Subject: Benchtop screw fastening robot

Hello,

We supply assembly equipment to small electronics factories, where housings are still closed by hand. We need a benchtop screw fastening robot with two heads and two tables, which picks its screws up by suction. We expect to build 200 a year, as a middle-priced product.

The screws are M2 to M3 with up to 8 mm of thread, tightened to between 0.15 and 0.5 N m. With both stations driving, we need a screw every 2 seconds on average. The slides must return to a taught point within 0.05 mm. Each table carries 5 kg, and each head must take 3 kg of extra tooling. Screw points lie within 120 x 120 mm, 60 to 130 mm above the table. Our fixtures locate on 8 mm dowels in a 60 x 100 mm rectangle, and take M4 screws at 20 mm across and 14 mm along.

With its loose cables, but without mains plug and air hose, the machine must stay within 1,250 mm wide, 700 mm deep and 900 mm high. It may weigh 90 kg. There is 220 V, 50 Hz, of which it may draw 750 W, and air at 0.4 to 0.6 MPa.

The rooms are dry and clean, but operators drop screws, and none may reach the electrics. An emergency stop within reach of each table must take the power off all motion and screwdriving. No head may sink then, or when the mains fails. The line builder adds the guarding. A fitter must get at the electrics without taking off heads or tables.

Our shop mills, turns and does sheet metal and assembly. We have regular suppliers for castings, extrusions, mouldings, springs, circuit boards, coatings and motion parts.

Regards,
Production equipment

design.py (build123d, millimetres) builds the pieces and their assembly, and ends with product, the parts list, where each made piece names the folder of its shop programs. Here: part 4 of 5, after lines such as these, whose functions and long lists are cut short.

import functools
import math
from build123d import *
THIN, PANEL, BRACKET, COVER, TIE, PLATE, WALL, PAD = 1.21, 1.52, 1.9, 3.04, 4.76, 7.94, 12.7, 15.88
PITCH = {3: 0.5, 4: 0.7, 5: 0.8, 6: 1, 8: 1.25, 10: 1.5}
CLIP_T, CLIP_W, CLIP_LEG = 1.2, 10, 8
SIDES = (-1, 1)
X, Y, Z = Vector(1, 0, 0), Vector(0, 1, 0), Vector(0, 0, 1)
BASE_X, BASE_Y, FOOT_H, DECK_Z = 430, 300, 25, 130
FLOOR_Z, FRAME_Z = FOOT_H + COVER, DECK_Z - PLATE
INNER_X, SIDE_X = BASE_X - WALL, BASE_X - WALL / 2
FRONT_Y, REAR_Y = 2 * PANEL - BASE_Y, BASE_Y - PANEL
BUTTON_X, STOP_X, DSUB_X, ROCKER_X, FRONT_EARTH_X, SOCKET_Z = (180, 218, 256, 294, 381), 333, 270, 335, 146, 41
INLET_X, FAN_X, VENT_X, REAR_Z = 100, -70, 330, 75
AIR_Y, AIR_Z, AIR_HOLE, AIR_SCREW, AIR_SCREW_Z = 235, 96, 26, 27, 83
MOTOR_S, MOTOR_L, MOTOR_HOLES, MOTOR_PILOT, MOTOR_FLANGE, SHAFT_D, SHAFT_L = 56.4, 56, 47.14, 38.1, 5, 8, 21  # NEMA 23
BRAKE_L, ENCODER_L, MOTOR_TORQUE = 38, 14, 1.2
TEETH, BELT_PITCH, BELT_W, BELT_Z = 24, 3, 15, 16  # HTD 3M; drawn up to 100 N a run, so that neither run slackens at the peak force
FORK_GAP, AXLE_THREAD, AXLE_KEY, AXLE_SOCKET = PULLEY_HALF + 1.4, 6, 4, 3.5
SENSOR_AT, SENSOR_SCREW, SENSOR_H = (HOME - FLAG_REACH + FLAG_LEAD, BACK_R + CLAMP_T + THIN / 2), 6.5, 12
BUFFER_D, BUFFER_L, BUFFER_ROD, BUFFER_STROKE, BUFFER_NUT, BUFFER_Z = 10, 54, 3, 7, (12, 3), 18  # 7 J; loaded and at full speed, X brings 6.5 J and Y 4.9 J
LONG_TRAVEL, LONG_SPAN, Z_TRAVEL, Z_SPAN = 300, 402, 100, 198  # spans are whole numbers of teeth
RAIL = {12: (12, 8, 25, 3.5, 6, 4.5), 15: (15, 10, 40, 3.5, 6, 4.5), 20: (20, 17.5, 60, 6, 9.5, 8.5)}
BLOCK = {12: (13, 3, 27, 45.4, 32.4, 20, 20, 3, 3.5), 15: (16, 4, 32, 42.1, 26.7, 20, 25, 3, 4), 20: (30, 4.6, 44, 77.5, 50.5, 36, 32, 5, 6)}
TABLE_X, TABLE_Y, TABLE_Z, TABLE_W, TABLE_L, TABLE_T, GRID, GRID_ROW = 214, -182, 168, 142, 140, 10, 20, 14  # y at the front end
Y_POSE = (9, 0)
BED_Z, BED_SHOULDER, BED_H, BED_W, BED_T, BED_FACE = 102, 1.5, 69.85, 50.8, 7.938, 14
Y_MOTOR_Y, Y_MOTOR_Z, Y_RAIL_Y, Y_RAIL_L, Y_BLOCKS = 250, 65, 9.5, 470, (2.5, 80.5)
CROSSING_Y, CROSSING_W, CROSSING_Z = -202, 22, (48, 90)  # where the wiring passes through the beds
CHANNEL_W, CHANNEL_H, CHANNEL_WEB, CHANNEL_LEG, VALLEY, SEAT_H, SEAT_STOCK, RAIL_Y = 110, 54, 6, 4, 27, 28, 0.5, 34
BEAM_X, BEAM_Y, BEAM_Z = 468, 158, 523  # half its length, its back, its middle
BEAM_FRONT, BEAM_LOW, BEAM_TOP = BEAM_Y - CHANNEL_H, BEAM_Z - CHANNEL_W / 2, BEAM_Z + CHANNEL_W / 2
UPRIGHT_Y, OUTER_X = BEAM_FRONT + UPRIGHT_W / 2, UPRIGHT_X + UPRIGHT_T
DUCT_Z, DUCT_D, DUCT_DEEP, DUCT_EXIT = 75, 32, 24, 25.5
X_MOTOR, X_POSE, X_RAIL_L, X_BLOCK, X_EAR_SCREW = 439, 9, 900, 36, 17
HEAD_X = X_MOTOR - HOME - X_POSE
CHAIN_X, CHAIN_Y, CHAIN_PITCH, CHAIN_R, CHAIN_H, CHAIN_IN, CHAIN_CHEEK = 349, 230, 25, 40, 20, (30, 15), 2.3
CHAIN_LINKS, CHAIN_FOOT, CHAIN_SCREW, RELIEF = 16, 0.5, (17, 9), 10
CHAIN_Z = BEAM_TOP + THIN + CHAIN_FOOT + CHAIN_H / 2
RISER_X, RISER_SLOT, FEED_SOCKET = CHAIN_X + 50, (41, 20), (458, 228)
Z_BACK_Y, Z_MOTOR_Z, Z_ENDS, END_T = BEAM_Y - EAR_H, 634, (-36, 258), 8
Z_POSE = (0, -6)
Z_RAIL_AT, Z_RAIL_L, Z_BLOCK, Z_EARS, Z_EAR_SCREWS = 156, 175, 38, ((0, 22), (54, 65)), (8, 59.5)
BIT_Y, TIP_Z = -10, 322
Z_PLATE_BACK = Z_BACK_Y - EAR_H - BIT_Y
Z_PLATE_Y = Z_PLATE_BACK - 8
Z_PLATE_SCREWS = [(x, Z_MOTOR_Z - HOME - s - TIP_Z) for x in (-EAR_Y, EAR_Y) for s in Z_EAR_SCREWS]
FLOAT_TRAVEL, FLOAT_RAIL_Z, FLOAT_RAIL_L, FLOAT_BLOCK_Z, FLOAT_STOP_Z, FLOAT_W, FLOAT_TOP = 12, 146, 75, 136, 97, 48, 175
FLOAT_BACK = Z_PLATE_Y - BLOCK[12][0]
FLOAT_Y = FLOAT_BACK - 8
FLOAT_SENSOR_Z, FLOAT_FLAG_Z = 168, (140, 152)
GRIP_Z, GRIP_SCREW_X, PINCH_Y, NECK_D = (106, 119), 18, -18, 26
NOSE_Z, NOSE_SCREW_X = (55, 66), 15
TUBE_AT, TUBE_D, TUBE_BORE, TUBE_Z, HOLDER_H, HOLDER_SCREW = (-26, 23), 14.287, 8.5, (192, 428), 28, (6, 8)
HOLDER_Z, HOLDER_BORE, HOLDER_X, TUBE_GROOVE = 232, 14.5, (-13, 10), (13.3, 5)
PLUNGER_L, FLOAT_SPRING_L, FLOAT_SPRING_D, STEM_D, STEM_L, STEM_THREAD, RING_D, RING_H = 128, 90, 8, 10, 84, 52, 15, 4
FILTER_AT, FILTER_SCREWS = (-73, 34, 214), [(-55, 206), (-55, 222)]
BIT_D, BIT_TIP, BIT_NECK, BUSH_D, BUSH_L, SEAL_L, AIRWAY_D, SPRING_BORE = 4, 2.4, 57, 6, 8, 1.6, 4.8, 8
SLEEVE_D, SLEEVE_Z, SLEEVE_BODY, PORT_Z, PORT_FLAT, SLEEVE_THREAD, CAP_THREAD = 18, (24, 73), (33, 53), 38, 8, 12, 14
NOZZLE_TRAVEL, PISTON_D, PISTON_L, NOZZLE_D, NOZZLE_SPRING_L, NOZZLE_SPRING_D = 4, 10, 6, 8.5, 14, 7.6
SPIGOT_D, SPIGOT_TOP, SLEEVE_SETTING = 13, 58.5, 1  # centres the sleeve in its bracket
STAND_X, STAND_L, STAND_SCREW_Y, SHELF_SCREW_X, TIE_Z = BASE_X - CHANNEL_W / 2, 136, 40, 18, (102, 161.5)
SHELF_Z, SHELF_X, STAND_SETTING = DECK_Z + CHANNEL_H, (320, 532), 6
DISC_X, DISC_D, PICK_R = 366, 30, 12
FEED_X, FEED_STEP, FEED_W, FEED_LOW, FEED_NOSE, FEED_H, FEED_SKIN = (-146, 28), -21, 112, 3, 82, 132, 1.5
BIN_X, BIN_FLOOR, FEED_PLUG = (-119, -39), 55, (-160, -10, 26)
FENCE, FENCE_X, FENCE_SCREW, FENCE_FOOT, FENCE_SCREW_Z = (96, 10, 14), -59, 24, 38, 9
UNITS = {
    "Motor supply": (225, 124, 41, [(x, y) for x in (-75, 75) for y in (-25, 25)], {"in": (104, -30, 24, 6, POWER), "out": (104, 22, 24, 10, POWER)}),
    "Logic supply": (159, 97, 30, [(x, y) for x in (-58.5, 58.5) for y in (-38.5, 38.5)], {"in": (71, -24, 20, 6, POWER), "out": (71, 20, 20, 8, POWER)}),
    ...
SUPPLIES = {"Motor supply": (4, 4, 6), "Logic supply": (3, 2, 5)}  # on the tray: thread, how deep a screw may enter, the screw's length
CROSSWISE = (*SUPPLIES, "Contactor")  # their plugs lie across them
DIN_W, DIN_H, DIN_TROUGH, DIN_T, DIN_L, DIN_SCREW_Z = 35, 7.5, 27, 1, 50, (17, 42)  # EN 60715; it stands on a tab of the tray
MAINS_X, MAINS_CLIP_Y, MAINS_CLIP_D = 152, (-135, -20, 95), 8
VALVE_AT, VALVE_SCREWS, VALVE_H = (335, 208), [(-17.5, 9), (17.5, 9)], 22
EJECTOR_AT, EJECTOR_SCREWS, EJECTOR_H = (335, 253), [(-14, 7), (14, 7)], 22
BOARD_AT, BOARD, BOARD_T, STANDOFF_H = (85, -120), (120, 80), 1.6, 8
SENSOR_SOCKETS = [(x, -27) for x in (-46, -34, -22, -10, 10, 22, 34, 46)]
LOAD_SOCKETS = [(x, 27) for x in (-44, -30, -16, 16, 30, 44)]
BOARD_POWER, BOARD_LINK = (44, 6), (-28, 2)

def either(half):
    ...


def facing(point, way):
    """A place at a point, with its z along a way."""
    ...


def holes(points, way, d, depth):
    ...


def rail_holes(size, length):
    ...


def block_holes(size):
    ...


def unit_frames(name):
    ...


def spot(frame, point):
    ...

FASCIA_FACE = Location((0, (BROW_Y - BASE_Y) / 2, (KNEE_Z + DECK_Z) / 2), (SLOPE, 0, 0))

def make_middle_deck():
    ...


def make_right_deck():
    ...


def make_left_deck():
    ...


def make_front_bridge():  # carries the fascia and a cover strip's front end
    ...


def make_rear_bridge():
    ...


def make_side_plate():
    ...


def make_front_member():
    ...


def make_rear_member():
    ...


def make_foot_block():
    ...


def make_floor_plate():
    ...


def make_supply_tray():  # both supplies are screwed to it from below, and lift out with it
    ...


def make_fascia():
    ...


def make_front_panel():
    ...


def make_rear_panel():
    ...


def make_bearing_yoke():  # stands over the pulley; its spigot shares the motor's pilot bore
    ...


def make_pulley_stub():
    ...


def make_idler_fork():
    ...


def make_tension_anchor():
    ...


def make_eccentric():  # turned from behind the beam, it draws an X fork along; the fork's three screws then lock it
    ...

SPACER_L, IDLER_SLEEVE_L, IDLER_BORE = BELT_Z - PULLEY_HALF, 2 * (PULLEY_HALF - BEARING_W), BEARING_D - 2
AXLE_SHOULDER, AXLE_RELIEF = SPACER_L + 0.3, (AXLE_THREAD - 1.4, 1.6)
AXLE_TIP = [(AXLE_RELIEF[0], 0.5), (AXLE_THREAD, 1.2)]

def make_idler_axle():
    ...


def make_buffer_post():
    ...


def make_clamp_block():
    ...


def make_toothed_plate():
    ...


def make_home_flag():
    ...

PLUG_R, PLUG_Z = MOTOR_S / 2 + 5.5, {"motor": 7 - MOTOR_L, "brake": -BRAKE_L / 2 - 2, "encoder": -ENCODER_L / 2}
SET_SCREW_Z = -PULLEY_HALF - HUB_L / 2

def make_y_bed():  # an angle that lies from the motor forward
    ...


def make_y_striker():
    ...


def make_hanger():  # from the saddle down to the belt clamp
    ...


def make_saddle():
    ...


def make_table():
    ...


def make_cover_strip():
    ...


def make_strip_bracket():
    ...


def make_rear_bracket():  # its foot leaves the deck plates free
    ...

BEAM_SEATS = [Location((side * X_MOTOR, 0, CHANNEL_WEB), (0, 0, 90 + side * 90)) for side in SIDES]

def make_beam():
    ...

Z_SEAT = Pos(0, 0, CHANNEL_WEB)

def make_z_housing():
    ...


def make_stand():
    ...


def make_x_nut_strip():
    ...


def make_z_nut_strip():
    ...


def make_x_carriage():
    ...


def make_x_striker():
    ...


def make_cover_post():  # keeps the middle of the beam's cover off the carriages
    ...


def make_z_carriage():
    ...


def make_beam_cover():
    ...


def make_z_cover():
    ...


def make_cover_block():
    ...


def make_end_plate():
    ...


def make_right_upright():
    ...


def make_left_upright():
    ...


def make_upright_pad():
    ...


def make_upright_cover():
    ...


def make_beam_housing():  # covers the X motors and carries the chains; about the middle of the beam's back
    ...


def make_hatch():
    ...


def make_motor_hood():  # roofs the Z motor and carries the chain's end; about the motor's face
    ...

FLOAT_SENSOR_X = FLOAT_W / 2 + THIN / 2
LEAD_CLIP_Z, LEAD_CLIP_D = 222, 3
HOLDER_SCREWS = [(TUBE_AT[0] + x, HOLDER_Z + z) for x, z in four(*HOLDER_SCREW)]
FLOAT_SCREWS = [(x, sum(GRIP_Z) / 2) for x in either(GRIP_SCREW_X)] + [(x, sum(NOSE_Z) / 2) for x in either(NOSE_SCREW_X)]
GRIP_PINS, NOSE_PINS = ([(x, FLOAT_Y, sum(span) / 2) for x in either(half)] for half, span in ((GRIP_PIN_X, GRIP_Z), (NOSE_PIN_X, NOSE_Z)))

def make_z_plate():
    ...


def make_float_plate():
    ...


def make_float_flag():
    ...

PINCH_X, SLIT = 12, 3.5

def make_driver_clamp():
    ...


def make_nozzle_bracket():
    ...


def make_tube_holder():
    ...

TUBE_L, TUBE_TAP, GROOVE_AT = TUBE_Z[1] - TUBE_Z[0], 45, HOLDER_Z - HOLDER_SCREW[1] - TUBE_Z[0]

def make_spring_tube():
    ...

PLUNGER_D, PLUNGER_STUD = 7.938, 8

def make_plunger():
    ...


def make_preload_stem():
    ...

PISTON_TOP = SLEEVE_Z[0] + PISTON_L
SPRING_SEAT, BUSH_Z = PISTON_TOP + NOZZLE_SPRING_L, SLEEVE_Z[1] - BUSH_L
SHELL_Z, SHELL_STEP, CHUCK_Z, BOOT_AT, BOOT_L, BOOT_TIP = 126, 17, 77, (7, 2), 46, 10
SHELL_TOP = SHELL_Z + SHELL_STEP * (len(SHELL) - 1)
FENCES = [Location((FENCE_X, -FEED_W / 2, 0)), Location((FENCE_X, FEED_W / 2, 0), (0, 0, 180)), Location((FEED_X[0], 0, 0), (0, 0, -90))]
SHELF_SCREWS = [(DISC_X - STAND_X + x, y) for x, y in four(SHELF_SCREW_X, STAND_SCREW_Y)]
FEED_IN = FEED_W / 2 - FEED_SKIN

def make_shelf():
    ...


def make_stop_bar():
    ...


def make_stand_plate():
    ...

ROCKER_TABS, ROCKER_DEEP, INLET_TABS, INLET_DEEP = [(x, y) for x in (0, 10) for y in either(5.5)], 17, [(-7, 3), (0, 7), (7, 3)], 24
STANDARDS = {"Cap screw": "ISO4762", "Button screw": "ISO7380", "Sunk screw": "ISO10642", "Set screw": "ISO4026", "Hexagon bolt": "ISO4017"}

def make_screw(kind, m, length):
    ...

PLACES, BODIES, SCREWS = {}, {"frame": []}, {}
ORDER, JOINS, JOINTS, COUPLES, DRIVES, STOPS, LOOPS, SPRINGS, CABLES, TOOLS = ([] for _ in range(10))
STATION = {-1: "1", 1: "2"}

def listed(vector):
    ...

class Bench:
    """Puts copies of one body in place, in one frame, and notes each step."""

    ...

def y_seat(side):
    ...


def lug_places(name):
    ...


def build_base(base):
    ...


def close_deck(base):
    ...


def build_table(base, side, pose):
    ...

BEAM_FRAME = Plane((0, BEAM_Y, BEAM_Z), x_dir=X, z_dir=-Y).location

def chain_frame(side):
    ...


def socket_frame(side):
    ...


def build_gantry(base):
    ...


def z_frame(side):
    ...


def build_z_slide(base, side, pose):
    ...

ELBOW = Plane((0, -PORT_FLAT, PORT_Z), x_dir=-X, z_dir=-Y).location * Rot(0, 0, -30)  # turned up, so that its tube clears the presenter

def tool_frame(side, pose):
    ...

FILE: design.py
def build_head(base, side, pose):
    n = STATION[side]
    head = base.at(tool_frame(side, pose), f"head {n}")
    floating = head.at(body=f"float {n}")
    plate = head.aside()
    plate.put("Z plate", -Y, 20)
    stop = plate.put("Dowel 8x30", -Y, 20, facing((0, Z_PLATE_BACK, FLOAT_STOP_Z), -Y))
    JOINS.append([stop, f"Z plate-{n}", "press"])
    face = plate.at(Plane((0, Z_PLATE_Y, 0), x_dir=Z, z_dir=-Y).location)
    face.put("Float rail", Z, 20, Pos(FLOAT_RAIL_Z, 0, 0))
    face.screws("Cap screw", 3, 10, [(FLOAT_RAIL_Z + x, 0, RAIL[12][1] - RAIL[12][5]) for x in rail_holes(12, FLOAT_RAIL_L)], -Z)
    face.at(body=floating.body).put("Float block", X, 140, Pos(FLOAT_BLOCK_Z, 0, 0))
    face.put("Photo sensor", Z, 20, Pos(FLOAT_SENSOR_Z, -FLOAT_SENSOR_X, 0))
    face.screws("Button screw", 3, 8, [(FLOAT_SENSOR_Z + x, -FLOAT_SENSOR_X, 2.5) for x in either(SENSOR_SCREW)], -Z)
    plate.clip(LEAD_CLIP_D, 8, facing((FLOAT_SENSOR_X, Z_PLATE_Y, LEAD_CLIP_Z), -Y))
    plate.put("Tube holder", -Y, 20, Pos(*TUBE_AT, HOLDER_Z))
    plate.screws("Cap screw", 4, 10, [(x, Z_PLATE_BACK - 4.2, z) for x, z in HOLDER_SCREWS], -Y)
    head.take(plate, f"Z plate {n}", -Y, 30)
    head.screws("Cap screw", 4, 12, [(x, Z_PLATE_Y + 4.2, z) for x, z in Z_PLATE_SCREWS], Y)

    sleeve = floating.aside()
    sleeve.put("Vacuum sleeve", Z, 20)
    sleeve.put("Bit seal", Z, 20, Pos(0, 0, BUSH_Z - SEAL_L / 2))
    JOINS.append([sleeve.put("Guide bush", Z, 20, Pos(0, 0, BUSH_Z)), f"Vacuum sleeve-{n}", "press"])
    sleeve.put("Nozzle spring", -Z, 30, Pos(0, 0, PISTON_TOP))
    sleeve.at(body=f"nozzle {n}").put("Nozzle", -Z, 35)
    sleeve.put("Nozzle cap", -Z, 45, Pos(0, 0, SLEEVE_Z[0]))
    holder = floating.aside()
    holder.put("Float plate", -Y, 20)
    for piece, pins in (("Driver clamp", GRIP_PINS), ("Nozzle bracket", NOSE_PINS)):
        arm = holder.aside()
        arm.pins(arm.put(piece, -Y, 20), pins, Y)
        holder.take(arm, f"{piece.lower()} {n}", -Y, 20)
    holder.screws("Cap screw", 4, 16, [(x, FLOAT_BACK, z) for x, z in FLOAT_SCREWS], -Y)
    holder.put("Float flag", X, 20, Pos(FLOAT_W / 2, 0, 0))
    holder.screws("Button screw", 3, 6, [(FLOAT_W / 2 + THIN, (FLOAT_Y + FLOAT_BACK) / 2, z) for z in FLOAT_FLAG_Z], -X)
    holder.take(sleeve, f"sleeve {n}", -Z, 25)
    holder.put("Sleeve nut", Z, 15, Pos(0, 0, NOSE_Z[1]))
    holder.put("Elbow", -Y, 15, ELBOW)
    floating.take(holder, f"float {n}", -Y, 40)
    floating.screws("Cap screw", 3, 8, [(x, FLOAT_Y + 3, FLOAT_BLOCK_Z + z) for z, x in block_holes(12)], Y)

    spindle = floating.at(body=f"spindle {n}")
    floating.step([floating.copy("Driver shell"), floating.copy("Driver trim"), spindle.copy("Driver chuck"), spindle.copy("Bit")], Z, 130)
    floating.screws("Cap screw", 4, 20, [(PINCH_X, PINCH_Y, sum(GRIP_Z) / 2)], -X)
    JOINS.append([f"Driver trim-{n}", f"Driver clamp-{n}", "clamp"])
    tube, seat = head.at(Pos(*TUBE_AT, 0)), FLOAT_TOP + PLUNGER_L
    tube.at(body=floating.body).put("Plunger", Z, 90, Pos(0, 0, FLOAT_TOP))
    tube.put("Spring tube", Z, 130, Pos(0, 0, TUBE_Z[0]))
    tube.screws("Set screw", 4, 6, [(-d / 2 - 6, 0, HOLDER_Z + z) for d, z in zip((TUBE_GROOVE[0], TUBE_D), either(HOLDER_SCREW[1]))], X)
    tube.put("Float spring", Z, 135, Pos(0, 0, seat))
    stem = tube.aside()
    stem.put("Preload stem", Z, 20, Pos(0, 0, seat + FLOAT_SPRING_L))
    stem.put("Lock ring", -Z, 50, Pos(0, 0, TUBE_Z[1]))
    tube.take(stem, f"stem {n}", Z, 45)
    head.put("Vacuum filter", -Y, 30, Pos(*FILTER_AT))
    head.screws("Button screw", 3, 8, [(x, Z_PLATE_Y - 3, z) for x, z in FILTER_SCREWS], Y)

    head.joint(f"float{n}", "slide", floating.body, (0, Z_PLATE_Y - 5, FLOAT_BLOCK_Z), Z, range=[0, FLOAT_TRAVEL])
    floating.joint(f"nozzle{n}", "slide", f"nozzle {n}", (0, 0, PISTON_TOP), Z, range=[0, NOZZLE_TRAVEL])
    floating.joint(f"spindle{n}", "hinge", spindle.body, (0, 0, CHUCK_Z), -Z)
    STOPS.extend({"joint": f"float{n}", "at": at, "between": [f"Float plate-{n}", stop]} for at in (0, FLOAT_TRAVEL))
    STOPS.extend({"joint": f"nozzle{n}", "at": at, "between": [f"Nozzle-{n}", f"{piece}-{n}"]} for at, piece in ((0, "Nozzle cap"), (NOZZLE_TRAVEL, "Vacuum sleeve")))
    SPRINGS.append({"copy": f"Float spring-{n}", "from": [head.body, listed(spot(tube.frame, (0, 0, seat + FLOAT_SPRING_L)))], "to": [floating.body, listed(spot(tube.frame, (0, 0, seat)))]})
    SPRINGS.append({"copy": f"Nozzle spring-{n}", "from": [floating.body, listed(spot(head.frame, (0, 0, SPRING_SEAT)))], "to": [f"nozzle {n}", listed(spot(head.frame, (0, 0, PISTON_TOP)))]})
    DRIVES.append({"joint": f"spindle{n}", "by": [f"Driver trim-{n}", f"Driver chuck-{n}"], "rated": 0.55, "peak": 0.55, "speed": 6000})
    TOOLS.append({"on": f"Z plate-{n}", "at": listed(head.frame.position), "payload_kg": 3})


def halve(low, high, too_far):
    for _ in range(36):
        low, high = (low, (low + high) / 2) if too_far((low + high) / 2) else ((low + high) / 2, high)
    return low


@functools.cache
def chain_pins(shift):
    """The pins of a chain whose carriage has gone so far inward: they lie on the beam housing, round a half circle and back."""
    def laid(bend):
        def track(s):
            turn = min(max(s - bend, 0) / CHAIN_R, math.pi)
            return min(s, bend) + CHAIN_R * math.sin(turn) - max(s - bend - math.pi * CHAIN_R, 0), CHAIN_R * (1 - math.cos(turn))

        places = [0]
        for _ in range(CHAIN_LINKS):
            places.append(halve(places[-1], places[-1] + 2 * CHAIN_PITCH, lambda s: math.dist(track(s), track(places[-1])) > CHAIN_PITCH))
        return [track(s) for s in places]

    return laid(halve(0, CHAIN_LINKS * CHAIN_PITCH, lambda bend: laid(bend)[-1][0] > shift - CHAIN_PITCH))


def chain_slopes(shift):
    pins = chain_pins(shift)
    return [math.degrees(math.atan2(abs(b[1] - a[1]), b[0] - a[0])) for a, b in zip(pins, pins[1:])]


def chain_bends(shift):
    slopes = chain_slopes(shift)
    return [b - a for a, b in zip([0, *slopes], slopes)]


def link_body(side, k):
    return "frame" if k < 0 else f"chain {STATION[side]} link {k + 1}"


def build_chain(base, side):
    most = math.degrees(2 * math.asin(CHAIN_PITCH / 2 / CHAIN_R))
    for k, ((x, z), slope, bend) in enumerate(zip(chain_pins(0), chain_slopes(0), chain_bends(0))):
        link = base.at(chain_frame(side), link_body(side, k))
        base.steps.append({"put": [link.copy("Chain link", Location((x, 0, z), (0, -slope, 0)))], "in_place": "opened"})
        link.at(body=link_body(side, k - 1)).joint(link.body, "hinge", link.body, (x, 0, z), -Y, range=[round(-bend - 0.1, 2), round(most - bend + 0.1, 2)], limp=True)
    LOOPS.append({"between": [link.body, "carriage " + STATION[side]], "at": listed(spot(link.frame, (-CHAIN_PITCH, 0, 2 * CHAIN_R))), "axis": [0, 1, 0]})


def presenter_frame(side):
    return Location((side * DISC_X, BIT_Y, SHELF_Z + PLATE), (0, 0, 90 + side * 90))


def build_presenter(base, side):
    n = STATION[side]
    base.put("Stand", -Y, 150, Plane((side * STAND_X, BIT_Y, SHELF_Z), x_dir=Y * side, z_dir=-Z).location)
    base.put("Stand plate", X * side, 20, Pos(side * (BASE_X + TIE / 2), BIT_Y, 0))
    base.screws("Button screw", 5, 12, [(side * (BASE_X + TIE), BIT_Y + y, z) for y in either(STAND_SCREW_Y) for z in TIE_Z], X * -side)
    top = base.at(presenter_frame(side))
    shelf = top.aside()
    shelf.put("Shelf", Z, 20)
    shelf.step([shelf.copy("Stop bar", fence) for fence in FENCES], Z, 20)
    shelf.screws("Sunk screw", 4, 16, [spot(fence, (x, -FENCE[1] / 2, -PLATE)) for fence in FENCES for x in either(FENCE_FOOT)], Z)
    top.take(shelf, f"shelf {n}", Z, 30)
    top.screws("Cap screw", 4, 10, [(x, y, -4.2) for x, y in SHELF_SCREWS], -Z, 30)
    parts = [top.copy("Presenter " + part) for part in ("body", "sides", "lid", "track", "fittings")] + [top.at(body=f"disc {n}").copy("Presenter disc", Pos(0, 0, FEED_NOSE))]
    top.step(parts, Z, 30)
    for way in SIDES:
        top.screws("Button screw", 4, 16, [(FENCE_X + x, way * (FEED_W / 2 + FENCE[1]), FENCE_SCREW_Z) for x in either(FENCE_SCREW)], Y * -way)
    top.joint(f"disc{n}", "hinge", f"disc {n}", (0, 0, FEED_NOSE), Z)
    DRIVES.append({"joint": f"disc{n}", "by": [parts[0], parts[-1]], "rated": 0.02, "peak": 0.04, "speed": 360})


def build_machine():
    base = Bench(ORDER)
    build_base(base)
    for side, pose in zip(SIDES, Y_POSE):
        build_table(base, side, pose)
    build_gantry(base)
    for side, pose in zip(SIDES, Z_POSE):
        build_z_slide(base, side, pose)
        build_head(base, side, pose)
        build_chain(base, side)
    close_deck(base)
    for side in SIDES:
        build_presenter(base, side)


# ================================================================ cables and hoses
BEND = 3.6  # the radius of their bends, in diameters
BLACK, GREY, RED, BLUE, BROWN, EARTH = "black rubber", "grey plastic", "red plastic", "blue plastic", "#6b4226 plastic", "#8fb52a plastic"
THICK = {"motor": 5, "encoder": 4, "driver": 6, "vacuum": 4, "air": 6, "mains": 5, "power": 4, "wire": 1.5}  # all others are 3
# The places of the leads in a bed's window (rows from the top), in an upright's duct (layers from inside) and across a chain
WINDOW = [("y step", "x step", "z step"), ("power", "switch", "presenter"), ("air", "driver", "valve"), ("brake", "x home", "z home"), ("float", "y motor", "y encoder")]
DUCT = [("brake", "z home", "float"), ("z encoder", "vacuum", "presenter"), ("z motor", None, "x encoder"), ("x home", "driver", "x motor")]
CHAIN = ["z encoder", "brake", "z motor", "z home", "driver", "vacuum", "float"]
WINDOW_PITCH, DUCT_PITCH, LOOM_X = 7, 5.5, 388

# The free loops over the heads, from the chain's end on, for the left and the right station
LOOP = {"driver": ([(-462, 222, 655), (-502, 165, 686), (-498, 108, 741), (-446, 36, 760), (-386, -3, 733)], [(470, 210, 634), (510, 125, 668), (462, 60, 721), (404, 15, 729)]),
        "vacuum": ([(-470, 230, 662), (-510, 160, 705), (-498, 95, 760), (-456, 48, 752), (-428, 24, 680)], [(485, 230, 645), (518, 130, 662), (440, 42, 698), (362, 29, 686), (302, 26, 625)]),
        "float": ([(-476, 236, 668), (-516, 170, 715), (-505, 110, 772), (-460, 70, 778), (-424, 40, 725), (-398, 31, 625)], [(490, 238, 640), (555, 160, 648), (505, 80, 676), (420, 30, 650)]),
        "z home": ([(-432, 216, 677), (-408, 168, 692), (-356, 116, 697)], [(478, 215, 650), (505, 150, 700), (455, 105, 738), (402, 90, 724)])}
PRESENTER_LEAD = ([(-503, 215, 405), (-490, 170, 290), (-520, 80, 222), (-548, 6, 218)], [(520, 205, 405), (515, 125, 299), (492, 112, 180), (478, 78, 82), (480, 22, 80), (494, 2, 122), (538, 0, 148), (554, 0, 194)])


def thickness(name):
    return THICK.get(name.split()[-1], 3)


def place_in(table, name):
    return next((row, names.index(name)) for row, names in enumerate(table) if name in names)


def chain_lane(name):
    return sum(thickness(other) + 0.2 for other in CHAIN[:CHAIN.index(name)]) + thickness(name) / 2 + 0.4 - CHAIN_IN[0] / 2


def make_strain_relief():
    with BuildPart() as relief:
        Box(RELIEF, CHAIN_IN[0], RELIEF)
        for name in CHAIN:
            holes([(-RELIEF / 2, chain_lane(name), 0)], X, thickness(name), RELIEF)
    return relief.part


class Lead:
    """A cable that is laid from corner to corner, with the corners rounded, or hangs through free points."""

    def __init__(self, name, start, finish=BLACK, body="frame"):
        self.name, self.radius, self.body, self.corners, self.through = name, BEND * thickness(name), body, [Vector(start)], []
        CABLES.append({"d": thickness(name), "finish": finish, "through": self.through})

    def mark(self, point, way, body=None):
        self.through.append([body or self.body, listed(point), listed(way.normalized())])

    def to(self, x=None, y=None, z=None):
        self.corners.append(Vector(*[old if new is None else new for old, new in zip(self.corners[-1], (x, y, z))]))
        return self

    def lay(self):
        ways = [(b - a).normalized() for a, b in zip(self.corners, self.corners[1:])]
        self.mark(self.corners[0], ways[0])
        for corner, a, b in zip(self.corners[1:], ways, ways[1:]):
            if (turn := math.radians(a.get_angle(b))) < 0.001:
                continue
            reach = max(self.radius * math.tan(turn / 2), 3)
            self.mark(corner - a * reach, a)
            radius, inward, parts = reach / math.tan(turn / 2), (b - a * a.dot(b)).normalized(), math.ceil(turn / 0.85)
            for angle in (turn * k / parts for k in range(1, parts)):
                self.mark(corner + a * (radius * math.sin(angle) - reach) + inward * radius * (1 - math.cos(angle)), a * math.cos(angle) + inward * math.sin(angle))
            self.mark(corner + b * reach, b)
        self.mark(self.corners[-1], ways[-1])
        return self

    def go_on(self, body, point):
        self.body, self.corners = body, [Vector(point)]
        return self

    def hang(self, points, body, end):
        """Hangs free to a point on another body, which takes the loop along from its third point on."""
        points = [self.corners[-1], *map(Vector, points), Vector(end)]
        for k, (before, point, after) in enumerate(zip(points, points[1:], points[2:])):
            self.mark(point, (point - before).normalized() + (after - point).normalized(), body if k > 1 else self.body)
        return self.go_on(body, end)

    def down_to(self, point):
        """Runs along y, then along x, and down; it runs straight over the point if one of the legs is short."""
        gap = point - self.corners[-1]
        if min(abs(gap.X), abs(gap.Y)) > 2.2 * self.radius:
            self.to(y=point.Y)
        return self.to(point.X, point.Y).to(z=point.Z)

    def drop(self, port):
        return self.down_to(port).lay()

    def enter(self, port):
        """Into a plug that faces the front."""
        return self.down_to(port - Y * (self.radius + 1)).to(*port).lay()

    def cross(self, side, place=None):
        """From the middle bay through a bed's window to the loom along the side plate."""
        row, column = place_in(WINDOW, place or self.name)
        y, z = CROSSING_Y + (column - 1) * WINDOW_PITCH, CROSSING_Z[1] - 5.5 - row * WINDOW_PITCH
        if len(self.corners) == 1:
            self.to(z=z)
        return self.to(y=y, z=z).to(x=side * (LOOM_X - column * WINDOW_PITCH))

    def climb(self, side):
        """Through side plate and upright to the back of the beam."""
        layer, column = place_in(DUCT, self.name)
        y, out = UPRIGHT_Y + (column - 1) * DUCT_PITCH, layer * DUCT_PITCH
        in_loom = self.corners[-1].Y < CROSSING_Y / 2
        (self.to(y=85) if in_loom else self).to(None if in_loom else side * (INNER_X - 16), y, DUCT_Z + 1.5 * DUCT_PITCH - out)
        return self.to(x=side * (OUTER_X - DUCT_DEEP + 4 + out)).to(z=385).to(y=y + DUCT_EXIT, z=448).to(z=BEAM_LOW + 5 + out)

    def ride(self, side):
        """Up through the beam's housing and along the chain to the carriage."""
        lane = chain_lane(self.name)
        riser = RISER_X + (place_in(DUCT, self.name)[1] - 0.8) * 4.5
        self.climb(side).to(x=side * riser).to(y=CHAIN_Y + lane).to(z=CHAIN_Z).to(x=side * (CHAIN_X + CHAIN_PITCH / 2)).lay()
        pins = [spot(chain_frame(side), (x, 0, z)) + Y * lane for x, z in chain_pins(0)]
        for k, (a, b) in enumerate(zip(pins, pins[1:])):
            self.mark((a + b) / 2, b - a, link_body(side, k))
        return self.go_on("carriage " + STATION[side], pins[-1] + X * side * CHAIN_PITCH / 2)

    def loop(self, side, body, end):
        """From the chain's end in a free loop to a point from which it runs down."""
        return self.ride(side).to(x=side * (CHAIN_X + 2 * CHAIN_PITCH + 4)).lay().hang(LOOP[self.name][side > 0], body, end)


def port(unit, name, pole=0, copy=0):
    """The top of a unit's plug, so many poles from its middle."""
    x, y, z, _, (pitch, _) = UNITS[unit][4][name]
    return spot(unit_frames(unit)[copy], (x, y + pitch * pole, z) if unit in CROSSWISE else (x + pitch * pole, y, z))


def on_board(at):
    return Vector(BOARD_AT[0] + at[0], BOARD_AT[1] + at[1], FLOOR_Z + STANDOFF_H + BOARD_T)


def motor_port(seat, wall, turn, name, brake=False):
    behind = {"motor": 0, "brake": MOTOR_L, "encoder": MOTOR_L + brake * BRAKE_L}[name]
    return spot(seat * Rot(0, 0, turn), (0, -PLUG_R, PLUG_Z[name] - wall - behind))


def lug(name, k=0):
    return spot(lug_places(name)[k], (-18, 0, 2.4))


def lay_mains():
    tab_y, rocker_y, clip_z = BASE_Y - INLET_DEEP - 8, FRONT_Y - PANEL + ROCKER_DEEP + 9, FLOOR_Z + MAINS_CLIP_D / 2 + CLIP_T
    for way, finish in zip(SIDES, (BROWN, BLUE)):  # to the rocker and back, clipped to the floor clear of the belt
        z, aside, (low, high) = SOCKET_Z + way * 5.5, way * 1.6, either(1.6)
        live = Lead("core", (INLET_X + 7 * way, tab_y, REAR_Z + 3), finish).to(y=229 + aside).to(x=MAINS_X + aside).to(y=185, z=clip_z + low)
        live.to(y=-166).to(138 + aside, -220, 51.5 + low).to(y=-248.5 + aside).to(x=ROCKER_X + 10, z=z).to(y=rocker_y).lay()
        back = Lead("core", (ROCKER_X, rocker_y, z), finish).to(y=-248.5 + aside).to(x=138 + aside, z=51.5 + high).to(y=-220).to(MAINS_X + aside, -166, clip_z + high)
        back.to(y=120).to(MAINS_X - 2 + aside, 150, 66).to(136 + aside, 178, 84).drop(port("Mains filter", "in", way))
    Lead("earth", lug("mains"), EARTH).to(x=INLET_X).to(z=REAR_Z + 7).to(y=tab_y).lay()
    Lead("earth", lug("rear", 1), EARTH).to(y=236).to(z=70).drop(port("Terminal block", "earth"))
    floor, panel = lug("rear"), lug("rear panel")
    Lead("earth", panel, EARTH).to(z=94).to(y=floor.Y).to(z=floor.Z).to(*floor).lay()
    floor, panel = lug("front"), lug("front panel")
    Lead("earth", floor, EARTH).to(x=floor.X + 12).to(floor.X + 30, panel.Y).to(x=panel.X - 15, z=panel.Z).to(*panel).lay()
    floor, panel = lug("front", 1), lug("fascia")
    Lead("earth", floor, EARTH).to(x=floor.X - 20).to(y=-274, z=62).to(z=78).to(y=panel.Y, z=panel.Z).to(*panel).lay()
    for start, level, end in ((port("Terminal block", "in"), 86, port("Mains filter", "out")),  # each has L, N and PE
                              (port("Terminal block", "logic"), 76, port("Logic supply", "in")),
                              (port("Terminal block", "motor"), 82, port("Motor supply", "in")),
                              (port("Terminal block", "driver", -1.5), 104, port("Driver supply", "in")),
                              (port("Terminal block", "driver", 1.5), 98, port("Driver supply", "in", 0, 1))):
        Lead("mains", start, GREY).to(z=level).drop(end)


def lay_contactors():
    """Both lie in series: two poles break the 48 V of the drives, the third the live of the screwdriver supplies."""
    def pole(name, number, copy):
        return port("Contactor", name, number, copy)

    for start, end in ((port("Motor supply", "out"), pole("in", 0.5, 0)), (pole("out", 0.5, 0), pole("in", 0.5, 1))):
        Lead("power", start, RED).to(z=113).to(end.X, end.Y).to(*end).lay()
    for start, end in ((port("Terminal block", "loop", -0.5), pole("in", -1, 0)), (pole("out", -1, 0), pole("in", -1, 1)), (pole("out", -1, 1), port("Terminal block", "loop", 0.5))):
        Lead("core", start, BROWN).to(z=106).to(end.X, end.Y).to(*end).lay()
    for copy, way in enumerate(SIDES):
        Lead("coil", pole("coil", 0, copy), RED).to(z=116).enter(port("Safety relay", "coil", way))
        Lead("wire", pole("mirror", -way / 2, copy), GREY).to(z=120).enter(port("Safety relay", "mirror", way / 2))
    Lead("wire", pole("mirror", -0.5, 0), GREY).to(z=118).drop(pole("mirror", 0.5, 1))


def lay_controls():
    Lead("24 V", port("Logic supply", "out", 3), RED).to(z=90).drop(port("Controller", "in"))
    Lead("24 V", port("Logic supply", "out", 1), RED).to(z=94).enter(port("Safety relay", "in"))
    for k, finish in enumerate((RED, BLACK)):
        Lead("wire", port("Logic supply", "out", k - 1.5), finish).to(z=116).to(y=REAR_Y - 20, z=REAR_Z + 15 + 2 * k).to(x=FAN_X + 30).lay()
    Lead("24 V", on_board(BOARD_POWER), RED).to(z=102).enter(port("Safety relay", "switched", 1))
    Lead("24 V", port("Controller", "switched"), RED).to(z=110).enter(port("Safety relay", "switched", -1))
    Lead("status", port("Controller", "status"), GREY).to(z=100).enter(port("Safety relay", "status"))
    Lead("link", port("Controller", "io"), GREY).to(z=92).drop(on_board(BOARD_LINK))

    def from_fascia(x, start, depth, name="stop", finish=GREY):
        return Lead(name, spot(FASCIA_FACE, (x, 0, -start)), finish).to(*spot(FASCIA_FACE, (x, 0, -depth)))

    for side in SIDES:
        for k, x in enumerate(BUTTON_X):
            for tab, finish in zip(SIDES, (RED, BLACK)):
                resets = side * x == BUTTON_X[-1]
                plug = port("Safety relay", "reset", tab / 2) if resets else port("Controller", "panel", side * (8 - 2 * k) + tab / 2)
                wire = from_fascia(side * x + 4 * tab, 33, 40 + 1.6 * k, "wire", finish).to(plug.X, -254, 94 - 3.2 * k + 0.8 * tab)
                (wire.enter if resets else wire.drop)(plug)
        plug = port("Controller", "pendant" + STATION[side])
        Lead("pendant", (side * DSUB_X, FRONT_Y - PANEL + 8, SOCKET_Z), GREY).to(y=-268).to(x=plug.X + side * 90).to(x=plug.X, z=90).drop(plug)
        plug = port("Safety relay", "stop", side)
        from_fascia(side * (STOP_X - 13), 39.5, 52).to(x=side * 200, z=64).to(x=side * 54, z=91).to(y=-150, z=97).enter(plug)
    from_fascia(-STOP_X - 13, 39.5, 52).to(z=58).to(x=STOP_X + 13).to(*spot(FASCIA_FACE, (STOP_X + 13, 0, -52))).to(*spot(FASCIA_FACE, (STOP_X + 13, 0, -39.5))).lay()


def lay_station(side, pose):
    n, right = STATION[side], side > 0
    tool, x_seat, z_seat = tool_frame(side, pose), BEAM_FRAME * BEAM_SEATS[right], z_frame(side) * Z_SEAT
    inputs = [on_board(at) for at in SENSOR_SOCKETS[4 * right:]]
    outputs = [on_board(at) for at in LOAD_SOCKETS[3 * right:]]

    def drive(axis, name, pole=0):
        return port("Drive", name, pole, 3 * right + "yxz".index(axis))

    def control(name):
        return port("Controller", name + n)

    # Drives
    Lead("power", port("Contactor", "out", 0.5 - side / 2, 1), RED).to(z=108).to(y=-165).cross(side).to(y=drive("y", "in", side / 2).Y, z=92).drop(drive("y", "in", side / 2))
    for a, b in ("yx", "xz"):
        Lead("power", drive(a, "in", -side / 2), RED).to(z=108).drop(drive(b, "in", side / 2))
    for axis in "yxz":
        Lead(f"{axis} step", control(axis), GREY).cross(side).to(y=drive(axis, "step").Y, z=89).drop(drive(axis, "step"))

    # Motors, encoders and brake
    for name, level in (("motor", 100), ("encoder", 94)):
        lead = Lead(f"y {name}", motor_port(y_seat(side), BED_T, 90, name)).to(y=204)
        if right:
            lead.to(y=170, z=level).drop(drive("y", name))
        else:
            lead.to(y=184, z=74).to(y=-176).cross(side).to(y=-175, z=level).drop(drive("y", name))
    plug = motor_port(x_seat, CHANNEL_WEB, 90 + side * 90, "motor")
    Lead("x motor", drive("x", "motor")).to(z=101).climb(side).to(x=plug.X - side * 3).to(y=plug.Y - 4, z=plug.Z + 2).lay()
    plug = motor_port(x_seat, CHANNEL_WEB, 90 + side * 90, "encoder")
    Lead("x encoder", drive("x", "encoder")).to(z=94).climb(side).to(x=plug.X - side * 3).to(y=plug.Y, z=BEAM_LOW + 2.5).to(*plug + Y * 2).lay()
    Lead("brake", outputs[0]).cross(side).to(y=20).to(y=drive("z", "brake", side / 2).Y, z=112).drop(drive("z", "brake", side / 2))
    for name, lead in (("motor", Lead("z motor", drive("z", "motor")).to(z=100)), ("encoder", Lead("z encoder", drive("z", "encoder")).to(z=93)),
                       ("brake", Lead("brake", drive("z", "brake", -side / 2)).to(z=104))):
        plug = motor_port(z_seat, CHANNEL_WEB, 90 + side * 90, name, True)
        lead.ride(side).to(x=plug.X + side * (lead.radius + 5)).to(y=plug.Y, z=plug.Z).to(*plug).lay()

    # Sensors
    eye = spot(y_seat(side), (*SENSOR_AT, 0))
    lead = Lead("y home", inputs[0])
    (lead.to(z=56).to(y=CROSSING_Y).to(x=eye.X + 26).to(y=-150, z=eye.Z) if right else lead.to(z=110).to(x=eye.X + 55).to(y=150).to(y=185, z=eye.Z)).to(y=eye.Y).to(*eye).lay()
    eye = spot(x_seat, (*SENSOR_AT, 0))
    Lead("x home", inputs[1]).cross(side).climb(side).to(x=eye.X - side * 28).to(y=BEAM_Y + 22, z=eye.Z + 8).to(x=eye.X, z=eye.Z).to(*eye).lay()
    eye = spot(z_seat, (SENSOR_AT[0] - SENSOR_SCREW - 3, SENSOR_AT[1], 2))
    gland = spot(z_seat, (Z_ENDS[0] - END_T - 2, SENSOR_AT[1], 4))
    Lead("z home", inputs[2]).cross(side).loop(side, f"carriage {n}", gland).to(z=Z_MOTOR_Z).to(*eye).lay()
    eye = spot(tool, (FLOAT_SENSOR_X, Z_PLATE_Y - 2, FLOAT_SENSOR_Z + SENSOR_SCREW + 3))
    clip = spot(tool, (FLOAT_SENSOR_X, Z_PLATE_Y - LEAD_CLIP_D / 2 - CLIP_T, LEAD_CLIP_Z))
    Lead("float", inputs[3]).cross(side).loop(side, f"head {n}", clip + Z * 15).to(z=eye.Z + 15).to(*eye).lay()

    # Screwdriver
    boot = spot(tool, (*BOOT_AT, SHELL_TOP + BOOT_L))
    lead = Lead("driver", port("Driver supply", "out", 0, right)).to(z=94 + 18 * right).to(x=114 + 8 * side, y=-140).cross(side).loop(side, f"float {n}", boot + Z * 4).to(*boot).lay()
    CABLES.append({"d": BOOT_TIP, "finish": BLACK, "through": lead.through[-3:]})  # the boot's soft end, which bends with the cable
    Lead("start", outputs[2], GREY).to(z=84 + 4 * right).drop(port("Driver supply", "run", -1, right))
    Lead("clutch", control("clutch"), GREY).to(z=94 + 12 * right).drop(port("Driver supply", "run", 1, right))

    # Air and vacuum
    valve, ejector = (Vector(side * x, y, FLOOR_Z) for x, y in (VALVE_AT, EJECTOR_AT))
    hose = Lead("air", (BASE_X - 1, AIR_Y - side * 5.5, AIR_Z), BLUE).to(x=LOOM_X + 4)
    if not right:
        hose.to(y=170, z=110).to(y=-140).cross(side).to(y=-140, z=104).to(y=160)
    hose.drop(valve + Vector(-9, -3, VALVE_H + 1))
    Lead("air", valve + Vector(9, -3, VALVE_H + 1), BLUE).to(z=88).drop(ejector + Vector(-9, -4, EJECTOR_H + 1))
    Lead("valve", outputs[1], GREY).cross(side).to(y=40).to(side * (LOOM_X - 20), 100, 60).to(y=165).to(y=185, z=71).drop(valve + Vector(41, 0, VALVE_H + 8))
    Lead("switch", control("switch"), GREY).cross(side).to(y=40).to(side * (LOOM_X + 7), 70).to(y=115, z=58).to(y=175).to(y=205, z=76).drop(ejector + Vector(33, 0, EJECTOR_H + 10))
    centre = spot(tool, FILTER_AT)
    Lead("vacuum", ejector + Vector(9, -4, EJECTOR_H + 1)).to(z=80).to(side * 364, 225).to(y=UPRIGHT_Y).loop(side, f"head {n}", centre + Z * 38).to(z=centre.Z + 22).lay()
    tube = Lead("vacuum", centre - Z * 22, body=f"head {n}").to(z=centre.Z - 36).lay()
    tube.hang([spot(tool, (-78, 18, 108))], f"float {n}", spot(tool * ELBOW, (16, 0, 7.5))).to(*spot(tool * ELBOW, (4, 0, 7.5))).lay()

    # Presenter
    socket = socket_frame(side)
    Lead("presenter", control("presenter"), GREY).cross(side).climb(side).to(*spot(socket, (0, 0, -10.5))).lay()
    plug = spot(presenter_frame(side), FEED_PLUG)
    lead = Lead("power", spot(socket, (18, 0, 21))).to(*spot(socket, (21, 0, 21))).lay()
    lead.hang(PRESENTER_LEAD[right], "frame", plug).mark(plug, X * -side)


def lay_cables():
    lay_mains()
    lay_contactors()
    lay_controls()
    for side, pose in zip(SIDES, Z_POSE):
        lay_station(side, pose)


# ================================================================ one fastening cycle on both stations, shown in step; the controller runs them half a cycle apart
def traverse(start, end, seconds, tables):
    count = math.ceil(abs(end - start) / 8)
    for k in range(1, count + 1):
        x = start + (end - start) * k / count
        move = {}
        for side, (first, last) in zip(SIDES, tables):
            move |= {"x" + STATION[side]: round(x, 3), "y" + STATION[side]: round(first + (last - first) * k / count, 2)}
            move |= {link_body(side, i): round(now - drawn, 3) for i, (now, drawn) in enumerate(zip(chain_bends(x), chain_bends(0)))}
        yield {"move": move, "seconds": round(seconds / count, 3), "steady": True}


def cycle():
    def both(seconds, **joints):
        return {"move": {f"{name}{STATION[side]}": value - (pose if name == "z" else 0) for name, value in joints.items() for side, pose in zip(SIDES, Z_POSE)}, "seconds": seconds}

    pick, work = HEAD_X - DISC_X + PICK_R, HEAD_X - TABLE_X + GRID
    tables = [BIT_Y - TABLE_Y - pose + side * GRID for side, pose in zip(SIDES, Y_POSE)]
    return [*traverse(0, pick, 0.2, [(0, 0)] * 2),
            both(0.6, z=SHELF_Z + PLATE + FEED_NOSE + 4 - TIP_Z, disc=90), both(0.5, z=0),
            *traverse(pick, work, 1.2, [(0, y) for y in tables]),
            both(0.6, z=10 - Z_TRAVEL), both(1, z=-Z_TRAVEL, float=6, nozzle=3, spindle=2160), both(0.2, z=10 - Z_TRAVEL, float=0, nozzle=0), both(0.6, z=0),
            *traverse(work, 0, 1.3, [(y, 0) for y in tables])]


# ================================================================ the list of pieces
ANODISED, DECK_GREY, PANEL_GREY = "#c2c3c1 anodised", "#aeafae anodised", "#c6c7c5 paint"


def thread(male, d, pitch, start, end):
    return {"male": male, "d": d, "pitch": pitch, "from": list(start), "to": list(end)}


def upright_thread(male, d, pitch, start, end, at=(0, 0)):
    return thread(male, d, pitch, (*at, start), (*at, end))


def made(names, material, finish):
    return {name: {"folder": name.lower().replace(" ", "_"), "material": material, "finish": finish} for name in names.split(", ")}


def bought(name, material, finish, grams, threads=(), **more):
    return {"bought": name, "material": material, "finish": finish, "grams": grams, **({"threads": list(threads)} if threads else {}), **more}


def guide(rail, carriage, size, name, grams):
    high, *_, m, deep = BLOCK[size]
    name = "profile rail and carriage " + name
    return {rail: bought(name, "bearing steel", "ground steel", grams[0]),
            carriage: bought(name, "bearing steel", "ground steel", grams[1], [upright_thread(False, m, PITCH[m], high, high - deep, at) for at in block_holes(size)])}


def supply_threads(name):
    return [upright_thread(False, m, PITCH[m], 0, deep, at) for supply, (m, deep, _) in SUPPLIES.items() if supply == name for at in UNITS[name][3]]


def list_pieces():
    motor = "NEMA stepper motor 23, 56 x 56, D shaft 8, 1.2 N m, 2.8 A, closed loop with 1000-line encoder; on Z with a spring-applied brake of 2 N m, 24 V 4 W"
    driver = "inline electric screwdriver 30 V 48 W with motor, planetary gears and clutch, 0.1 to 0.55 N m, 1000 rpm, with its 4 mm bit and a high-flex lead"
    presenter = "rotary screw presenter 24 V 6 W for M1.2 to M3, with indexing motor"
    chain = "cable drag chain 15 x 30, pitch 25, radius 40; end brackets with brass M3 inserts and rubber strain reliefs"
    stop = "emergency stop button 22 mm, 30 mm head, twist release, 2 NC, low, with yellow disc"
    button, rocker = "stainless push button for a 16 mm hole, momentary, 1 NO, 24 V 3 A", "mains rocker switch, red, lit, two poles, 230 V 16 A"
    socket, foot = "GX16 panel socket with nut, 4 pins, 125 V 5 A", "machine foot of rubber, 40 across and 25 high, stud M8 x 23, for 72 kg"
    buffer = "miniature shock absorber M10 x 1, stroke 7, 7 J a stroke, 1.6 kN at most"
    belt = "timing belt round-tooth 3 mm, 15 wide, open, {} long, polyurethane with steel cords".format
    units = {"Motor supply": ("switch-mode power supply 230 V to 48 V 600 W, 12.5 A", "aluminium", "aluminium", 950),
             "Logic supply": ("switch-mode power supply 230 V to 24 V 150 W, 6.5 A", "aluminium", "aluminium", 460),
             "Driver supply": ("screwdriver power supply 230 V to 30 V 60 W, with start input and clutch signal", "abs", "black plastic", 260),
             "Drive": ("closed-loop stepper drive 48 V 5 A, 118 x 75.5 x 34, with enable input, alarm output and a 0.5 A brake contact", "aluminium", "black paint", 260),
             "Controller": ("six-axis motion controller 24 V 10 W, 100 programs, with an alarm input for each axis and a separate feed for its outputs", "steel", "dark grey paint", 520),
             "Safety relay": ("two-channel safety relay 24 V 3 W with manual reset and feedback loop, three 6 A contacts, 22.5 x 99 x 114.5, for a DIN rail", "pa6", "yellow plastic", 180),
             "Contactor": ("three-pole mini contactor 20 A, 230 V AC or 48 V DC, with mirror contact, coil 24 V 3 W, 45 x 58 x 57", "pa6", "grey plastic", 205),
             "Mains filter": ("mains filter 250 V 10 A", "steel", "zinc steel", 130),
             "Terminal block": ("mains distribution terminal block L, N, PE, 450 V 24 A", "pa6", "grey plastic", 60)}
    pieces = {
        **made("Left deck, Middle deck, Right deck, Front bridge, Rear bridge, Table, Saddle", "aluminium 6061-T6", DECK_GREY),
        **made("Side plate, Left upright, Right upright, Upright pad, X carriage, Z carriage, Cover block, End plate, Z plate, Float plate, Driver clamp, Nozzle bracket, Tube holder, "
               "Shelf, Stop bar, Stand plate", "aluminium 6061-T6", ANODISED),
        **made("Front member, Rear member, Foot block, Y bed, Hanger, Idler fork, Tension anchor, Cover post, Clamp block, Bearing yoke, X striker, Y striker", "aluminium 6061-T6", "aluminium"),
        **made("Beam, Z housing, Stand", "aluminium 6063-T6", ANODISED),
        **made("Cover strip", "aluminium 6063-T6", DECK_GREY),
        **made("Beam cover, Z cover, Upright cover", "aluminium 5052-H32", ANODISED),
        **made("Floor plate, Supply tray", "aluminium 5052-H32", "aluminium"),
        **made("Fascia, Front panel, Rear panel, Beam housing, Hatch, Motor hood", "steel DC01", PANEL_GREY),
        **made("Strip bracket, Rear bracket", "steel DC01", "#8b8f8e paint"),
        **made("Home flag, Float flag", "stainless steel 304", "stainless steel"),
        **made("X nut strip, Z nut strip, Toothed plate, Buffer post", "mild steel S235", "blackened steel"),
        **made("Spring tube", "structural steel S355", "nickel"),
        **made("Plunger, Preload stem, Lock ring, Vacuum sleeve, Nozzle", "stainless steel 303", "stainless steel"),
        **made("Nozzle cap", "brass C360", "nickel"),
        **made("Idler axle, Pulley stub", "free-cutting steel 11SMnPb30", "blackened steel"),
        **made("Idler spacer, Idler sleeve, Eccentric", "brass C360", "brass"),
        **made("Guide bush", "phosphor bronze", "bronze"),
        **made("Float spring, Nozzle spring", "spring steel", "spring steel"),
        **made("IO board", "FR4", "green"),
        **guide("X rail", "X block", 15, f"miniature 15, standard, {X_RAIL_L} long, 4.61 kN", (954, 59)),
        **guide("Y rail", "Y block", 20, f"20, standard, {Y_RAIL_L} long, 17.8 kN", (1039, 300)),
        **guide("Z rail", "Z block", 12, f"miniature 12, long, {Z_RAIL_L} long, 3.72 kN", (114, 54)),
        **guide("Float rail", "Float block", 12, f"miniature 12, long, {FLOAT_RAIL_L} long, 3.72 kN", (49, 54)),
        "Motor flange": bought(motor, "die-cast aluminium", "aluminium", 50),
        "Motor stator": bought(motor, "laminated steel", "black paint", 450),
        "Motor rotor": bought(motor, "steel", "ground steel", 200),
        "Motor encoder": bought(motor, "pa6", "dark grey plastic", 50),
        "Motor brake": bought(motor, "steel", "black paint", 420),
        "Pulley": bought("timing pulley HTD 3M, 24 teeth, 15 mm belt, bore 8", "aluminium 6061", "aluminium", 19,
                         [thread(False, 4, 0.7, (4 * x, 4 * y, SET_SCREW_Z), (8.4 * x, 8.4 * y, SET_SCREW_Z)) for x, y in ((1, 0), (0, 1))]),
        "Idler": bought("timing pulley HTD 3M, 24 teeth, 15 mm belt, idler bored for two 688 bearings", "aluminium 6061", "aluminium", 9),
        "Long belt": bought(belt(2 * LONG_SPAN + TEETH * BELT_PITCH), "rubber", "black rubber", 30, flexible=True),
        "Z belt": bought(belt(2 * Z_SPAN + TEETH * BELT_PITCH), "rubber", "black rubber", 16, flexible=True),
        "Bearing inner ring": {"bought": "BEARING 688"}, "Bearing outer ring": {"bought": "BEARING 688"},
        "Photo sensor": bought("slotted photo sensor 24 V, NPN, 3.6 mm slot", "pbt", "black plastic", 3),
        "Bumper": bought("rubber bumper 12 x 6 with steel washer, for an M3 screw", "rubber", "black rubber", 0.9),
        "Buffer body": bought(buffer, "steel", "nickel", 22, [thread(True, BUFFER_D, 1, (BUFFER_STROKE, 0, 0), (BUFFER_L - 5, 0, 0))]),
        "Buffer rod": bought(buffer, "steel", "ground steel", 1.2),
        "Buffer nut": bought(f"thin hexagon lock nut M{BUFFER_D} x 1, {BUFFER_NUT[0]} across flats, {BUFFER_NUT[1]} high", "steel", "nickel", 1.2, [upright_thread(False, BUFFER_D, 1, 0, BUFFER_NUT[1])]),
        "DIN rail": bought(f"DIN rail 35 x 7.5, EN 60715, {DIN_L} long", "zinc steel", "zinc steel", 18),
        "Grommet": bought("oblong rubber grommet for a 41 x 20 slot", "rubber", "black rubber", 1),
        "Lead bush": bought("push-in rubber cable bush for a 5.5 mm hole and a 3 mm lead", "rubber", "black rubber", 0.3),
        **{f"Cable clip {d}": bought(f"nylon P-clip {d} mm, 10 wide, M4, black", "pa6", "black plastic", grams, flexible=True) for d, grams in ((LEAD_CLIP_D, 0.5), (MAINS_CLIP_D, 0.75))},
        "Strain relief": bought(chain, "rubber", "black rubber", 2.4),
        "Chain link": bought(chain, "pa6", "black plastic", 6),
        **{f"Chain {end} end": bought(chain, "pa6", "black plastic", 7, [upright_thread(False, 3, 0.5, way * (CHAIN_H / 2 + CHAIN_FOOT), way * 5, (-CHAIN_SCREW[0], y)) for y in either(CHAIN_SCREW[1])])
           for end, way in (("fixed", -1), ("moving", 1))},
        "Driver shell": bought(driver, "abs", "#ee7a28 plastic", 350),
        "Driver trim": bought(driver, "aluminium", "black plastic", 85),
        "Driver chuck": bought(driver, "steel", "ground steel", 16),
        "Bit": bought(driver, "tool steel", "ground steel", 6),
        "Bit seal": {"bought": "ORING 3.8x1.2", "material": "rubber NBR"},
        "Elbow": bought("miniature push-in elbow M5, 4 mm tube, 10 bar", "brass", "nickel", 5, [upright_thread(True, 5, 0.8, 0, -4)]),
        "Vacuum filter": bought("inline vacuum filter with holder, 4 mm push-in ports", "pc", "#e4e6e2 plastic", 22),
        "Presenter body": bought(presenter, "steel", "#c2c1bb paint", 1700,
                                 [thread(False, 4, 0.7, (FENCE_X + x, way * FEED_IN, FENCE_SCREW_Z), (FENCE_X + x, way * (FEED_IN - 8), FENCE_SCREW_Z)) for x in either(FENCE_SCREW) for way in SIDES]),
        "Presenter sides": bought(presenter, "steel", "#55544e paint", 460),
        "Presenter lid": bought(presenter, "acrylic", "#2b292c plastic", 30),
        "Presenter track": bought(presenter, "stainless steel", "stainless steel", 220),
        "Presenter fittings": bought(presenter, "pa6", "black plastic", 25),
        "Presenter disc": bought(presenter, "steel", "nickel", 17),
        "Push button": bought(button, "stainless steel 304", "stainless steel", 16, [upright_thread(True, 16, 1, 0, -15)]),
        "Button nut": bought(button, "nickel brass", "nickel", 2.4, [upright_thread(False, 16, 1, 0, 3)]),
        "Stop body": bought(stop, "pa6", "#e8a820 plastic", 14, [upright_thread(True, 22, 1.5, 0, -13)]),
        "Stop head": bought(stop, "pa6", "#d42a35 plastic", 9),
        "Stop nut": bought(stop, "pa6", "grey plastic", 4, [upright_thread(False, 22, 1.5, 0, 6)]),
        "Stop contacts": bought(stop, "pa6", "grey plastic", 28),
        "Rocker housing": bought(rocker, "pa66", "black plastic", 11),
        "Rocker": bought(rocker, "pc", "#a51424 plastic", 4),
        "Pendant socket": bought("D-sub socket, 9 pins, panel mount", "pbt", "#1e2836 plastic", 7),
        "Jack post": bought("D-sub jack post, 4-40 UNC inside, stud M3 x 6", "brass", "nickel", 0.9, [upright_thread(True, 3, 0.5, 0, -6)]),
        "Mains inlet": bought("IEC appliance inlet C14, 10 A, with fuse, screwed, 6.3 mm tabs; fuse 5 x 20, T 6.3 A", "pa6", "black plastic", 18),
        "Receptacle": bought("fully insulated push-on receptacle 6.3 x 0.8, crimped, 1.5 mm2, 16 A", "pa66", "blue plastic", 1.2),
        "Fan": bought("case fan 60 mm, 24 V 2 W", "pbt", "black plastic", 64),
        "Presenter socket": bought(socket, "zinc alloy", "nickel", 12, [upright_thread(True, 16, 1, 0, 11.5)]),
        "Socket nut": bought(socket, "brass", "nickel", 1.4, [upright_thread(False, 16, 1, 0, 2)]),
        "Presenter plug": bought("GX16 angled cable plug, 4 pins, 125 V, 5 A", "zinc alloy", "nickel", 18, [upright_thread(False, 16, 1, 6, 11.5)]),
        "Foot": bought(foot, "rubber", "black rubber", 29),
        "Foot stud": bought(foot, "zinc steel", "zinc steel", 25, [upright_thread(True, 8, 1.25, 0, 23)]),
        **{name: bought(*unit, supply_threads(name)) for name, unit in units.items()},
        **{f"{name} terminals": bought(unit[0], "pa6", "green plastic", 20) for name, unit in units.items()},
        "Standoff": bought("hexagon standoff M3 x 8, female-female, 5.5 across flats, brass", "brass", "brass", 1.41, [upright_thread(False, 3, 0.5, end, STANDOFF_H / 2) for end in (0, STANDOFF_H)]),
        "Weld stud": bought("weld stud M4 x 12, ISO 13918 PT, steel 4.8, copper plated", "mild steel S235", "copper plated steel", 1.1, [upright_thread(True, 4, 0.7, 1, 12)]),
        "Spring washer": bought("spring lock washer M4, DIN 127 B, 4.1 x 7.6 x 0.9", "zinc steel", "zinc steel", 0.19),
        "Earth terminal": bought("earth ring terminal for an M4 screw, crimped, 1.5 mm2", "copper", "tin", 1),
        "Valve": bought("pneumatic solenoid valve 3/2, 24 V DC 3 W, closed at rest, 6 mm push-in ports", "aluminium", "aluminium", 106),
        "Ejector": bought("vacuum ejector 0.7 mm with silencer and 24 V vacuum switch, push-in ports", "pbt", "black plastic", 60),
        "Blanking plug": bought("snap-in blanking plug for a 26 mm hole", "pa6", "grey plastic", 2.5, flexible=True),
        "Filter regulator": bought("air filter regulator 0 to 8 bar with gauge, 8 mm push-in inlet and twin 6 mm outlet", "aluminium", "grey paint", 210),
        "Nut M3": {"bought": "ISO4032 M3"}, "Nut M4": {"bought": "ISO4032 M4"}, "Sleeve nut": {"bought": "ISO4035 M12x1"},
        "Lock nut": {"bought": "ISO10511 M4"}, "Clinch nut": {"bought": "CLINCH M3"}, "Washer M3": {"bought": "ISO7089 M3"},
        "Dowel 4x12": {"bought": "ISO2338 4x12"}, "Dowel 8x30": {"bought": "ISO2338 8x30"}, "Dowel 8x40": {"bought": "ISO2338 8x40"},
        **{name: {"bought": f"{STANDARDS[kind]} M{m}x{length}", "finish": "black steel" if kind == "Cap screw" else "stainless steel"} for name, (kind, m, length) in SCREWS.items()},
    }
    planned = {"Spring tube": [upright_thread(False, STEM_D, 1.5, TUBE_L, TUBE_L - TUBE_TAP)],
               "Preload stem": [upright_thread(True, STEM_D, 1.5, 0, STEM_THREAD)],
               "Lock ring": [upright_thread(False, STEM_D, 1.5, 0, RING_H)],
               "Plunger": [upright_thread(True, 4, 0.7, -1.3, -PLUNGER_STUD)],
               "Float plate": [upright_thread(False, 4, 0.7, FLOAT_TOP, FLOAT_TOP - 10, TUBE_AT)],
               "Nozzle bracket": [upright_thread(False, SLEEVE_THREAD, 1, SPIGOT_TOP + SLEEVE_SETTING, NOSE_Z[1])],
               "Vacuum sleeve": [upright_thread(True, CAP_THREAD, 1, SLEEVE_Z[0], SLEEVE_BODY[0] - 2), upright_thread(True, SLEEVE_THREAD, 1, SPIGOT_TOP + 2, SLEEVE_Z[1])],
               "Idler axle": [upright_thread(True, AXLE_THREAD, 1, AXLE_TIP[0][1], AXLE_SHOULDER - AXLE_RELIEF[1])],
               "Idler spacer": [upright_thread(False, AXLE_THREAD, 1, 0, SPACER_L)],
               "Nozzle cap": [upright_thread(False, CAP_THREAD, 1, 2, SLEEVE_BODY[0] - SLEEVE_Z[0] - 0.5)]}
    for name, threads in planned.items():
        pieces[name]["threads"] = threads
    return pieces


def copies(name, piece=None):
    piece = make_screw(*SCREWS[name]) if piece is None else piece
    return [place * piece for place in PLACES[name]]


if __name__ == "__main__":
    build_machine()
    lay_cables()
    assembly = Compound(children=[
        *copies("Left deck", make_left_deck()),  # Left deck
        *copies("Middle deck", make_middle_deck()),  # Middle deck
        *copies("Right deck", make_right_deck()),  # Right deck
        *copies("Front bridge", make_front_bridge()),  # Front bridge
        *copies("Rear bridge", make_rear_bridge()),  # Rear bridge
        *copies("Table", make_table()),  # Table
        *copies("Saddle", make_saddle()),  # Saddle
        *copies("Side plate", make_side_plate()),  # Side plate
        *copies("Left upright", make_left_upright()),  # Left upright
        *copies("Right upright", make_right_upright()),  # Right upright
        *copies("Upright pad", make_upright_pad()),  # Upright pad
        *copies("X carriage", make_x_carriage()),  # X carriage
        *copies("Z carriage", make_z_carriage()),  # Z carriage
        *copies("Cover block", make_cover_block()),  # Cover block
        *copies("End plate", make_end_plate()),  # End plate
        *copies("Z plate", make_z_plate()),  # Z plate
        *copies("Float plate", make_float_plate()),  # Float plate
        *copies("Driver clamp", make_driver_clamp()),  # Driver clamp
        *copies("Nozzle bracket", make_nozzle_bracket()),  # Nozzle bracket
        *copies("Tube holder", make_tube_holder()),  # Tube holder
        *copies("Shelf", make_shelf()),  # Shelf
        *copies("Stop bar", make_stop_bar()),  # Stop bar
        *copies("Stand plate", make_stand_plate()),  # Stand plate
        *copies("Front member", make_front_member()),  # Front member
        *copies("Rear member", make_rear_member()),  # Rear member
        *copies("Foot block", make_foot_block()),  # Foot block
        *copies("Y bed", make_y_bed()),  # Y bed
        *copies("Hanger", make_hanger()),  # Hanger
        *copies("Idler fork", make_idler_fork()),  # Idler fork
        *copies("Tension anchor", make_tension_anchor()),  # Tension anchor
        *copies("Cover post", make_cover_post()),  # Cover post
        *copies("Bearing yoke", make_bearing_yoke()),  # Bearing yoke
        *copies("X striker", make_x_striker()),  # X striker
        *copies("Y striker", make_y_striker()),  # Y striker
        *copies("Buffer post", make_buffer_post()),  # Buffer post
        *copies("Eccentric", make_eccentric()),  # Eccentric
        *copies("Pulley stub", make_pulley_stub()),  # Pulley stub
        *copies("Idler axle", make_idler_axle()),  # Idler axle
        *copies("Clamp block", make_clamp_block()),  # Clamp block
        *copies("Beam", make_beam()),  # Beam
        *copies("Z housing", make_z_housing()),  # Z housing
        *copies("Stand", make_stand()),  # Stand
        *copies("Cover strip", make_cover_strip()),  # Cover strip
        *copies("Beam cover", make_beam_cover()),  # Beam cover
        *copies("Z cover", make_z_cover()),  # Z cover
        *copies("Upright cover", make_upright_cover()),  # Upright cover
        *copies("Floor plate", make_floor_plate()),  # Floor plate

        *copies("Supply tray", make_supply_tray()),  # Supply tray
        *copies("Fascia", make_fascia()),  # Fascia
        *copies("Front panel", make_front_panel()),  # Front panel
        *copies("Rear panel", make_rear_panel()),  # Rear panel
        *copies("Beam housing", make_beam_housing()),  # Beam housing
        *copies("Hatch", make_hatch()),  # Hatch
        *copies("Motor hood", make_motor_hood()),  # Motor hood
        *copies("Strip bracket", make_strip_bracket()),  # Strip bracket
        *copies("Rear bracket", make_rear_bracket()),  # Rear bracket
        *copies("Home flag", make_home_flag()),  # Home flag
        *copies("Float flag", make_float_flag()),  # Float flag
        *copies("X nut strip", make_x_nut_strip()),  # X nut strip
        *copies("Z nut strip", make_z_nut_strip()),  # Z nut strip
        *copies("Toothed plate", make_toothed_plate()),  # Toothed plate
        *copies("Spring tube", make_spring_tube()),  # Spring tube
        *copies("Plunger", make_plunger()),  # Plunger
        *copies("Preload stem", make_preload_stem()),  # Preload stem
